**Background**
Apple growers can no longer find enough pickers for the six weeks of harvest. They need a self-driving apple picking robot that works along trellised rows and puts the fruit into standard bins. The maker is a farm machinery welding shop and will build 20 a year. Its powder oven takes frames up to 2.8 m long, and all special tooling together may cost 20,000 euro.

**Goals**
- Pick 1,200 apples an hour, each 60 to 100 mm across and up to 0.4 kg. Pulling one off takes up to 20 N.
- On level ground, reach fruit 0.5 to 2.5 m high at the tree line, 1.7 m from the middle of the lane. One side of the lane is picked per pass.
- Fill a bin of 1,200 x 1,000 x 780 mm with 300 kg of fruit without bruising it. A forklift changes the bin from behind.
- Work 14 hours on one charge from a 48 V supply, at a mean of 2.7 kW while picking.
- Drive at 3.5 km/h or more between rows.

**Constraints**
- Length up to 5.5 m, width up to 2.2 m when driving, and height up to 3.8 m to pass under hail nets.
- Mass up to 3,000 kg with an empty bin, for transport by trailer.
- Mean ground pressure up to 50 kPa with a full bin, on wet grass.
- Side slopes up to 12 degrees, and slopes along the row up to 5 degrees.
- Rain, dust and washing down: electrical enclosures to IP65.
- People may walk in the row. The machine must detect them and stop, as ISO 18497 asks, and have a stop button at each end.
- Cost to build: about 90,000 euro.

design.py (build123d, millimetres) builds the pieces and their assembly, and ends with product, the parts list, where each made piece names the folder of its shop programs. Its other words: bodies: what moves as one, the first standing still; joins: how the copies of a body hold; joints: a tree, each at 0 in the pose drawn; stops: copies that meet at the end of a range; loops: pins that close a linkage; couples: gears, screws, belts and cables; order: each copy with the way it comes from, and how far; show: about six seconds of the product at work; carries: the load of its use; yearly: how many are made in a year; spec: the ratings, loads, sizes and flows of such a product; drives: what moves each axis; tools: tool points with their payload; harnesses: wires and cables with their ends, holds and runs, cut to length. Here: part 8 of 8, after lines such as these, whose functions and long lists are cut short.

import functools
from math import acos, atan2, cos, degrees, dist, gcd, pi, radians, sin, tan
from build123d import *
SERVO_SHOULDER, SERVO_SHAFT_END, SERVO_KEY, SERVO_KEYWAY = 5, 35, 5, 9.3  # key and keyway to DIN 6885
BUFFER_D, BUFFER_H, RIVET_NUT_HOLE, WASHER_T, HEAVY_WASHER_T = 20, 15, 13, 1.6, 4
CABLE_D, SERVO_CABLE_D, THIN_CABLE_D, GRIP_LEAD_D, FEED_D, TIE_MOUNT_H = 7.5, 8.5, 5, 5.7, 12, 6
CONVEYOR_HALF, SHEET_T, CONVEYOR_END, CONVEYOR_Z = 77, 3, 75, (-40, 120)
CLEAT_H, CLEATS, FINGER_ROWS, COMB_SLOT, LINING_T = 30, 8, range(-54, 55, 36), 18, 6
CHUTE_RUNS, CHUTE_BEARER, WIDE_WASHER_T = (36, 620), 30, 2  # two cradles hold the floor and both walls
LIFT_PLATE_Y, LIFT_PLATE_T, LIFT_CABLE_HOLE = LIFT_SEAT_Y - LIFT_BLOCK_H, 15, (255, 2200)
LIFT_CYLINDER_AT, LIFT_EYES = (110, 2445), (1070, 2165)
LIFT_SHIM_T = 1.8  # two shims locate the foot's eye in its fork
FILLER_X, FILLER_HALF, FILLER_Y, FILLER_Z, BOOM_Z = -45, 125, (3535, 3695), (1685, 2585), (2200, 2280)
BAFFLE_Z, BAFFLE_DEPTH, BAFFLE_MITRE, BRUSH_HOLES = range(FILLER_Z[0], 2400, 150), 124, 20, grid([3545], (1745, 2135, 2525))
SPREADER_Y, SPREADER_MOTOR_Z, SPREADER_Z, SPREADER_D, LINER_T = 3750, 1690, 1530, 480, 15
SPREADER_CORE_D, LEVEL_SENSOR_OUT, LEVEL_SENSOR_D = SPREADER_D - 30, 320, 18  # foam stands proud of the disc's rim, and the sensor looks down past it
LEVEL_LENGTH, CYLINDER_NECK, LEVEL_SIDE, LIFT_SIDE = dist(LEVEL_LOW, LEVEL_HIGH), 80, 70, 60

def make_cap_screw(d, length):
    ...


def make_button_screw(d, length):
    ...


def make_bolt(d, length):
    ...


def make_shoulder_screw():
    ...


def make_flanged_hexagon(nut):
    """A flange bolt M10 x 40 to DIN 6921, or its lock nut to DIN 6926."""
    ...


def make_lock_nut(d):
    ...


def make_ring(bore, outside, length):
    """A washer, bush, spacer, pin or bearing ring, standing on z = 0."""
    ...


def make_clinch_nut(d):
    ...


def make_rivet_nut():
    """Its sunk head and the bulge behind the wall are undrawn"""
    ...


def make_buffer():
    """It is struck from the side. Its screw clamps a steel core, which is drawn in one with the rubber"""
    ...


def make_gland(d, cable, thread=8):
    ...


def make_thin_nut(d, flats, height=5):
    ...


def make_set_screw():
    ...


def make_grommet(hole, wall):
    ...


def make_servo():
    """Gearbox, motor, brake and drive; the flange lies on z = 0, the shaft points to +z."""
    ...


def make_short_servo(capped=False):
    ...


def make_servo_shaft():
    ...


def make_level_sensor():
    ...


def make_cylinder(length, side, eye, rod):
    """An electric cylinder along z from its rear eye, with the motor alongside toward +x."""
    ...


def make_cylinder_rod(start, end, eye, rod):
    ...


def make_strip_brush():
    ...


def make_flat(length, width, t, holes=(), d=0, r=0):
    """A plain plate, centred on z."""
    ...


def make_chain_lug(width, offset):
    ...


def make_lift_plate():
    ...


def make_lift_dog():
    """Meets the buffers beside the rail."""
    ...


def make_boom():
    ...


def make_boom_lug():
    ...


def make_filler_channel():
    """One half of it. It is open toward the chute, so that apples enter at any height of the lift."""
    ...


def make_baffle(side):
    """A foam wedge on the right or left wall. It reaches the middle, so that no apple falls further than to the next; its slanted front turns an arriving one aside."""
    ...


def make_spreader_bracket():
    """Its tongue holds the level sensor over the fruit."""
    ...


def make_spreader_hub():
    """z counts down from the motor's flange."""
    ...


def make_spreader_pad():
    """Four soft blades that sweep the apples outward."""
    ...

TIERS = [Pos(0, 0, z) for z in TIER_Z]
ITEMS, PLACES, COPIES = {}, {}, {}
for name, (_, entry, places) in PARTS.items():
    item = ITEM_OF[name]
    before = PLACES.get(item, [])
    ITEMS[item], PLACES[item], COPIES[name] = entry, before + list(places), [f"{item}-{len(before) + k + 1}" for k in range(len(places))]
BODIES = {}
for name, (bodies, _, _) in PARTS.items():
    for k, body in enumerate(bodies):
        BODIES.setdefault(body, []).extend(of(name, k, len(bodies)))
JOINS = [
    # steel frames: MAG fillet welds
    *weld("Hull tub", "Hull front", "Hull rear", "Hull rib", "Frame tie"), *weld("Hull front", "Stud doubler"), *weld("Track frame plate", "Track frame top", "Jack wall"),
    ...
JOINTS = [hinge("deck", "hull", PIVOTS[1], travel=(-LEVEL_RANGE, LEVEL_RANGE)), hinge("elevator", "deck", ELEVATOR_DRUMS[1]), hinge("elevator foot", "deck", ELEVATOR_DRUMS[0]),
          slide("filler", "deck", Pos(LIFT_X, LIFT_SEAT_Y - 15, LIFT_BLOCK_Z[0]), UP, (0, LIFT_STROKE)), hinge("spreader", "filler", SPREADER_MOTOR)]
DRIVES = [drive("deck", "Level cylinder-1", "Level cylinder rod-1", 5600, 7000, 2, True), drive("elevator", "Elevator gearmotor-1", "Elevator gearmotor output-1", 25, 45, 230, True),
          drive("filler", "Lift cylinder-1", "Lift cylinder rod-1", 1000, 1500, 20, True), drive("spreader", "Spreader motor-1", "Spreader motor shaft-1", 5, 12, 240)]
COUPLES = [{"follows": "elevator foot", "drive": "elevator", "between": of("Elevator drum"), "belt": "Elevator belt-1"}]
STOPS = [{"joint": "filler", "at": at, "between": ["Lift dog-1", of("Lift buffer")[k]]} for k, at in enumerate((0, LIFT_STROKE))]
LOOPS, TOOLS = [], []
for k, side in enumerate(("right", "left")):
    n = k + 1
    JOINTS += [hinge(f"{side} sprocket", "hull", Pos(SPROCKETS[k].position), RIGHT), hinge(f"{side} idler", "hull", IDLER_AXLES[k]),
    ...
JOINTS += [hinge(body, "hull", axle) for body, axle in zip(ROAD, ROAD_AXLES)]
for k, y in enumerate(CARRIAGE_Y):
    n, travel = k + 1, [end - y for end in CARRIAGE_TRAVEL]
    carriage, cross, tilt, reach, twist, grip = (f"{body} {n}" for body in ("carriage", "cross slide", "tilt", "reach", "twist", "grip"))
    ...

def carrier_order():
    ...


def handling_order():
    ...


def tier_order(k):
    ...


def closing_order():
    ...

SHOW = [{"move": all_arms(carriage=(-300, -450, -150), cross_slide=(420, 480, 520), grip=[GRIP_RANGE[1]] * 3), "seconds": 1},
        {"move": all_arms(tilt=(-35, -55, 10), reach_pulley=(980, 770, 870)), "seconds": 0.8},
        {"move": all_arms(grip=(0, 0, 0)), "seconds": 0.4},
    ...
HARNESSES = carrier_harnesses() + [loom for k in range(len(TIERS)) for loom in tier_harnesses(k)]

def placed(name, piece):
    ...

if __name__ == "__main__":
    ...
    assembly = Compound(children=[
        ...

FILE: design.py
        *placed("Lift plate", make_lift_plate()),  # Lift plate
        *placed("Lift dog", make_lift_dog()),  # Lift dog
        *placed("Lift plate grommet", make_grommet(50, LIFT_PLATE_T)),  # Lift plate grommet
        *placed("Lift plate screw", make_cap_screw(6, 22)),  # Lift plate screw
        *placed("Filler chain lug", make_chain_lug(50, 4)),  # Filler chain lug
        *placed("Boom", make_boom()),  # Boom
        *placed("Boom lug", make_boom_lug()),  # Boom lug
        *placed("Lift cylinder", make_cylinder(1020, LIFT_SIDE, 12, 22)),  # Lift cylinder
        *placed("Lift cylinder rod", make_cylinder_rod(95, LIFT_EYES[1] - LIFT_EYES[0], 12, 22)),  # Lift cylinder rod
        *placed("Lift cylinder shim", make_ring(12.2, 24, LIFT_SHIM_T)),  # Lift cylinder shim
        *placed("Lift cylinder bolt", make_shoulder_screw()),  # Lift cylinder bolt
        *placed("Filler channel", make_filler_channel()),  # Filler channel
        *placed("Filler liner", make_flat(2 * FILLER_HALF - 20, FILLER_Z[1] - FILLER_Z[0], LINER_T, r=3)),  # Filler liner
        *placed("Right baffle", make_baffle(1)),  # Right baffle
        *placed("Left baffle", make_baffle(-1)),  # Left baffle
        *placed("Filler side liner", make_flat(BAFFLE_DEPTH, FILLER_Z[1] - FILLER_Z[0], LINING_T, r=3)),  # Filler side liner
        *placed("Filler brush", make_strip_brush()),  # Filler brush
        *placed("Spreader bracket", make_spreader_bracket()),  # Spreader bracket
        *placed("Level sensor", make_level_sensor()),  # Level sensor
        *placed("Spreader motor", make_short_servo(capped=True)),  # Spreader motor
        *placed("Spreader motor shaft", make_servo_shaft()),  # Spreader motor shaft
        *placed("Spreader hub", make_spreader_hub()),  # Spreader hub
        *placed("Spreader tube", make_ring(28, 34, SPREADER_MOTOR_Z - SPREADER_Z - SHEET_T - SERVO_SHAFT_END - 1)),  # Spreader tube
        *placed("Spreader disc", make_ring(24, SPREADER_CORE_D, SHEET_T)),  # Spreader disc
        *placed("Spreader mat", make_ring(56, SPREADER_D, LINER_T)),  # Spreader mat
        *placed("Spreader pad", make_spreader_pad()),  # Spreader pad
        *placed("Bolt M8x16 with thread lock", make_bolt(8, 16)),  # Bolt M8x16 with thread lock
        *placed("Bolt M10x30", make_bolt(10, 30)),  # Bolt M10x30
        *placed("Bolt M16x45 with thread lock", make_bolt(16, 45)),  # Bolt M16x45 with thread lock
        *placed("Bearing bolt", make_flanged_hexagon(nut=False)),  # Bearing bolt
        *placed("Bearing nut", make_flanged_hexagon(nut=True)),  # Bearing nut
        *placed("Bearing set screw", make_set_screw()),  # Bearing set screw
        *placed("Cap screw M3x14", make_cap_screw(3, 14)),  # Cap screw M3x14
        *placed("Cap screw M6x16", make_cap_screw(6, 16)),  # Cap screw M6x16
        *placed("Cap screw M6x20 with thread lock", make_cap_screw(6, 20)),  # Cap screw M6x20 with thread lock
        *placed("Servo screw", make_cap_screw(5, 16)),  # Servo screw
        *placed("Shaft end screw with thread lock", make_cap_screw(5, 12)),  # Shaft end screw with thread lock
        *placed("Button screw M4x12", make_button_screw(4, 12)),  # Button screw M4x12
        *placed("Button screw M4x16", make_button_screw(4, 16)),  # Button screw M4x16
        *placed("Button screw M5x10", make_button_screw(5, 10)),  # Button screw M5x10
        *placed("Button screw M5x12", make_button_screw(5, 12)),  # Button screw M5x12
        *placed("Button screw M5x20", make_button_screw(5, 20)),  # Button screw M5x20
        *placed("Finger nut", make_lock_nut(4)),  # Finger nut
        *placed("Gate nut", make_lock_nut(5)),  # Gate nut
        *placed("Lock nut M6", make_lock_nut(6)),  # Lock nut M6
        *placed("Lock nut M8", make_lock_nut(8)),  # Lock nut M8
        *placed("Lock nut M10", make_lock_nut(10)),  # Lock nut M10
        *placed("Lock nut M12", make_lock_nut(12)),  # Lock nut M12
        *placed("Lid clinch nut", make_clinch_nut(4)),  # Lid clinch nut
        *placed("Clinch nut M6", make_clinch_nut(6)),  # Clinch nut M6
        *placed("Rivet nut", make_rivet_nut()),  # Rivet nut
        *placed("Wide washer M5", make_ring(5.3, 20, 2)),  # Wide washer M5
        *placed("Wide washer M6", make_ring(6.4, 25, WIDE_WASHER_T)),  # Wide washer M6
        *placed("Heavy washer", make_ring(8.4, 21, HEAVY_WASHER_T)),  # Heavy washer
        *placed("Gland M16", make_gland(16, SERVO_CABLE_D)),  # Gland M16
        *placed("Gland nut M16", make_thin_nut(16, 22)),  # Gland nut M16
        *placed("Rack servo shaft", make_servo_shaft()),  # Rack servo shaft
        *placed("Rack servo", make_servo()),  # Rack servo
        *placed("Slide buffer", make_buffer()),  # Slide buffer
        *placed("Narrow gland M16", make_gland(16, CABLE_D)),  # Narrow gland M16
        *placed("Bolt M8x20 with thread lock", make_bolt(8, 20)),  # Bolt M8x20 with thread lock
        *placed("Bolt M16x35 with thread lock", make_bolt(16, 35)),  # Bolt M16x35 with thread lock
        *placed("Cap screw M6x12 with thread lock", make_cap_screw(6, 12)),  # Cap screw M6x12 with thread lock
        *placed("Cap screw M12x45", make_cap_screw(12, 45)),  # Cap screw M12x45
        *placed("Button screw M6x20", make_button_screw(6, 20)),  # Button screw M6x20
    ])

product = {
    "name": "Autonomous apple picking robot on a tracked orchard carrier",
    "yearly": 20,
    "pieces": {name: entry if "bought" in entry else {"folder": name.lower().replace(" ", "_"), **entry} for name, entry in ITEMS.items()},
    "bodies": BODIES,
    "joins": JOINS,
    "joints": JOINTS,
    "stops": STOPS,
    "loops": LOOPS,
    "couples": COUPLES,
    "drives": DRIVES,
    "tools": TOOLS,
    "harnesses": HARNESSES,
    "order": carrier_order() + handling_order() + [step for k in range(len(TIERS)) for step in tier_order(k)] + closing_order(),
    "show": SHOW,
    "carries": [{"on": ["Fruit bin-1"], "newtons": 3000}],
    # The watts are the mean while picking. The IP number holds for the hull, the boxes and the bought units.
    "spec": {"grams": 2300000, "volts": 48, "watts": 2700, "run_hours": 14, "ip": 65, "use": "vehicle, outdoor"},
}
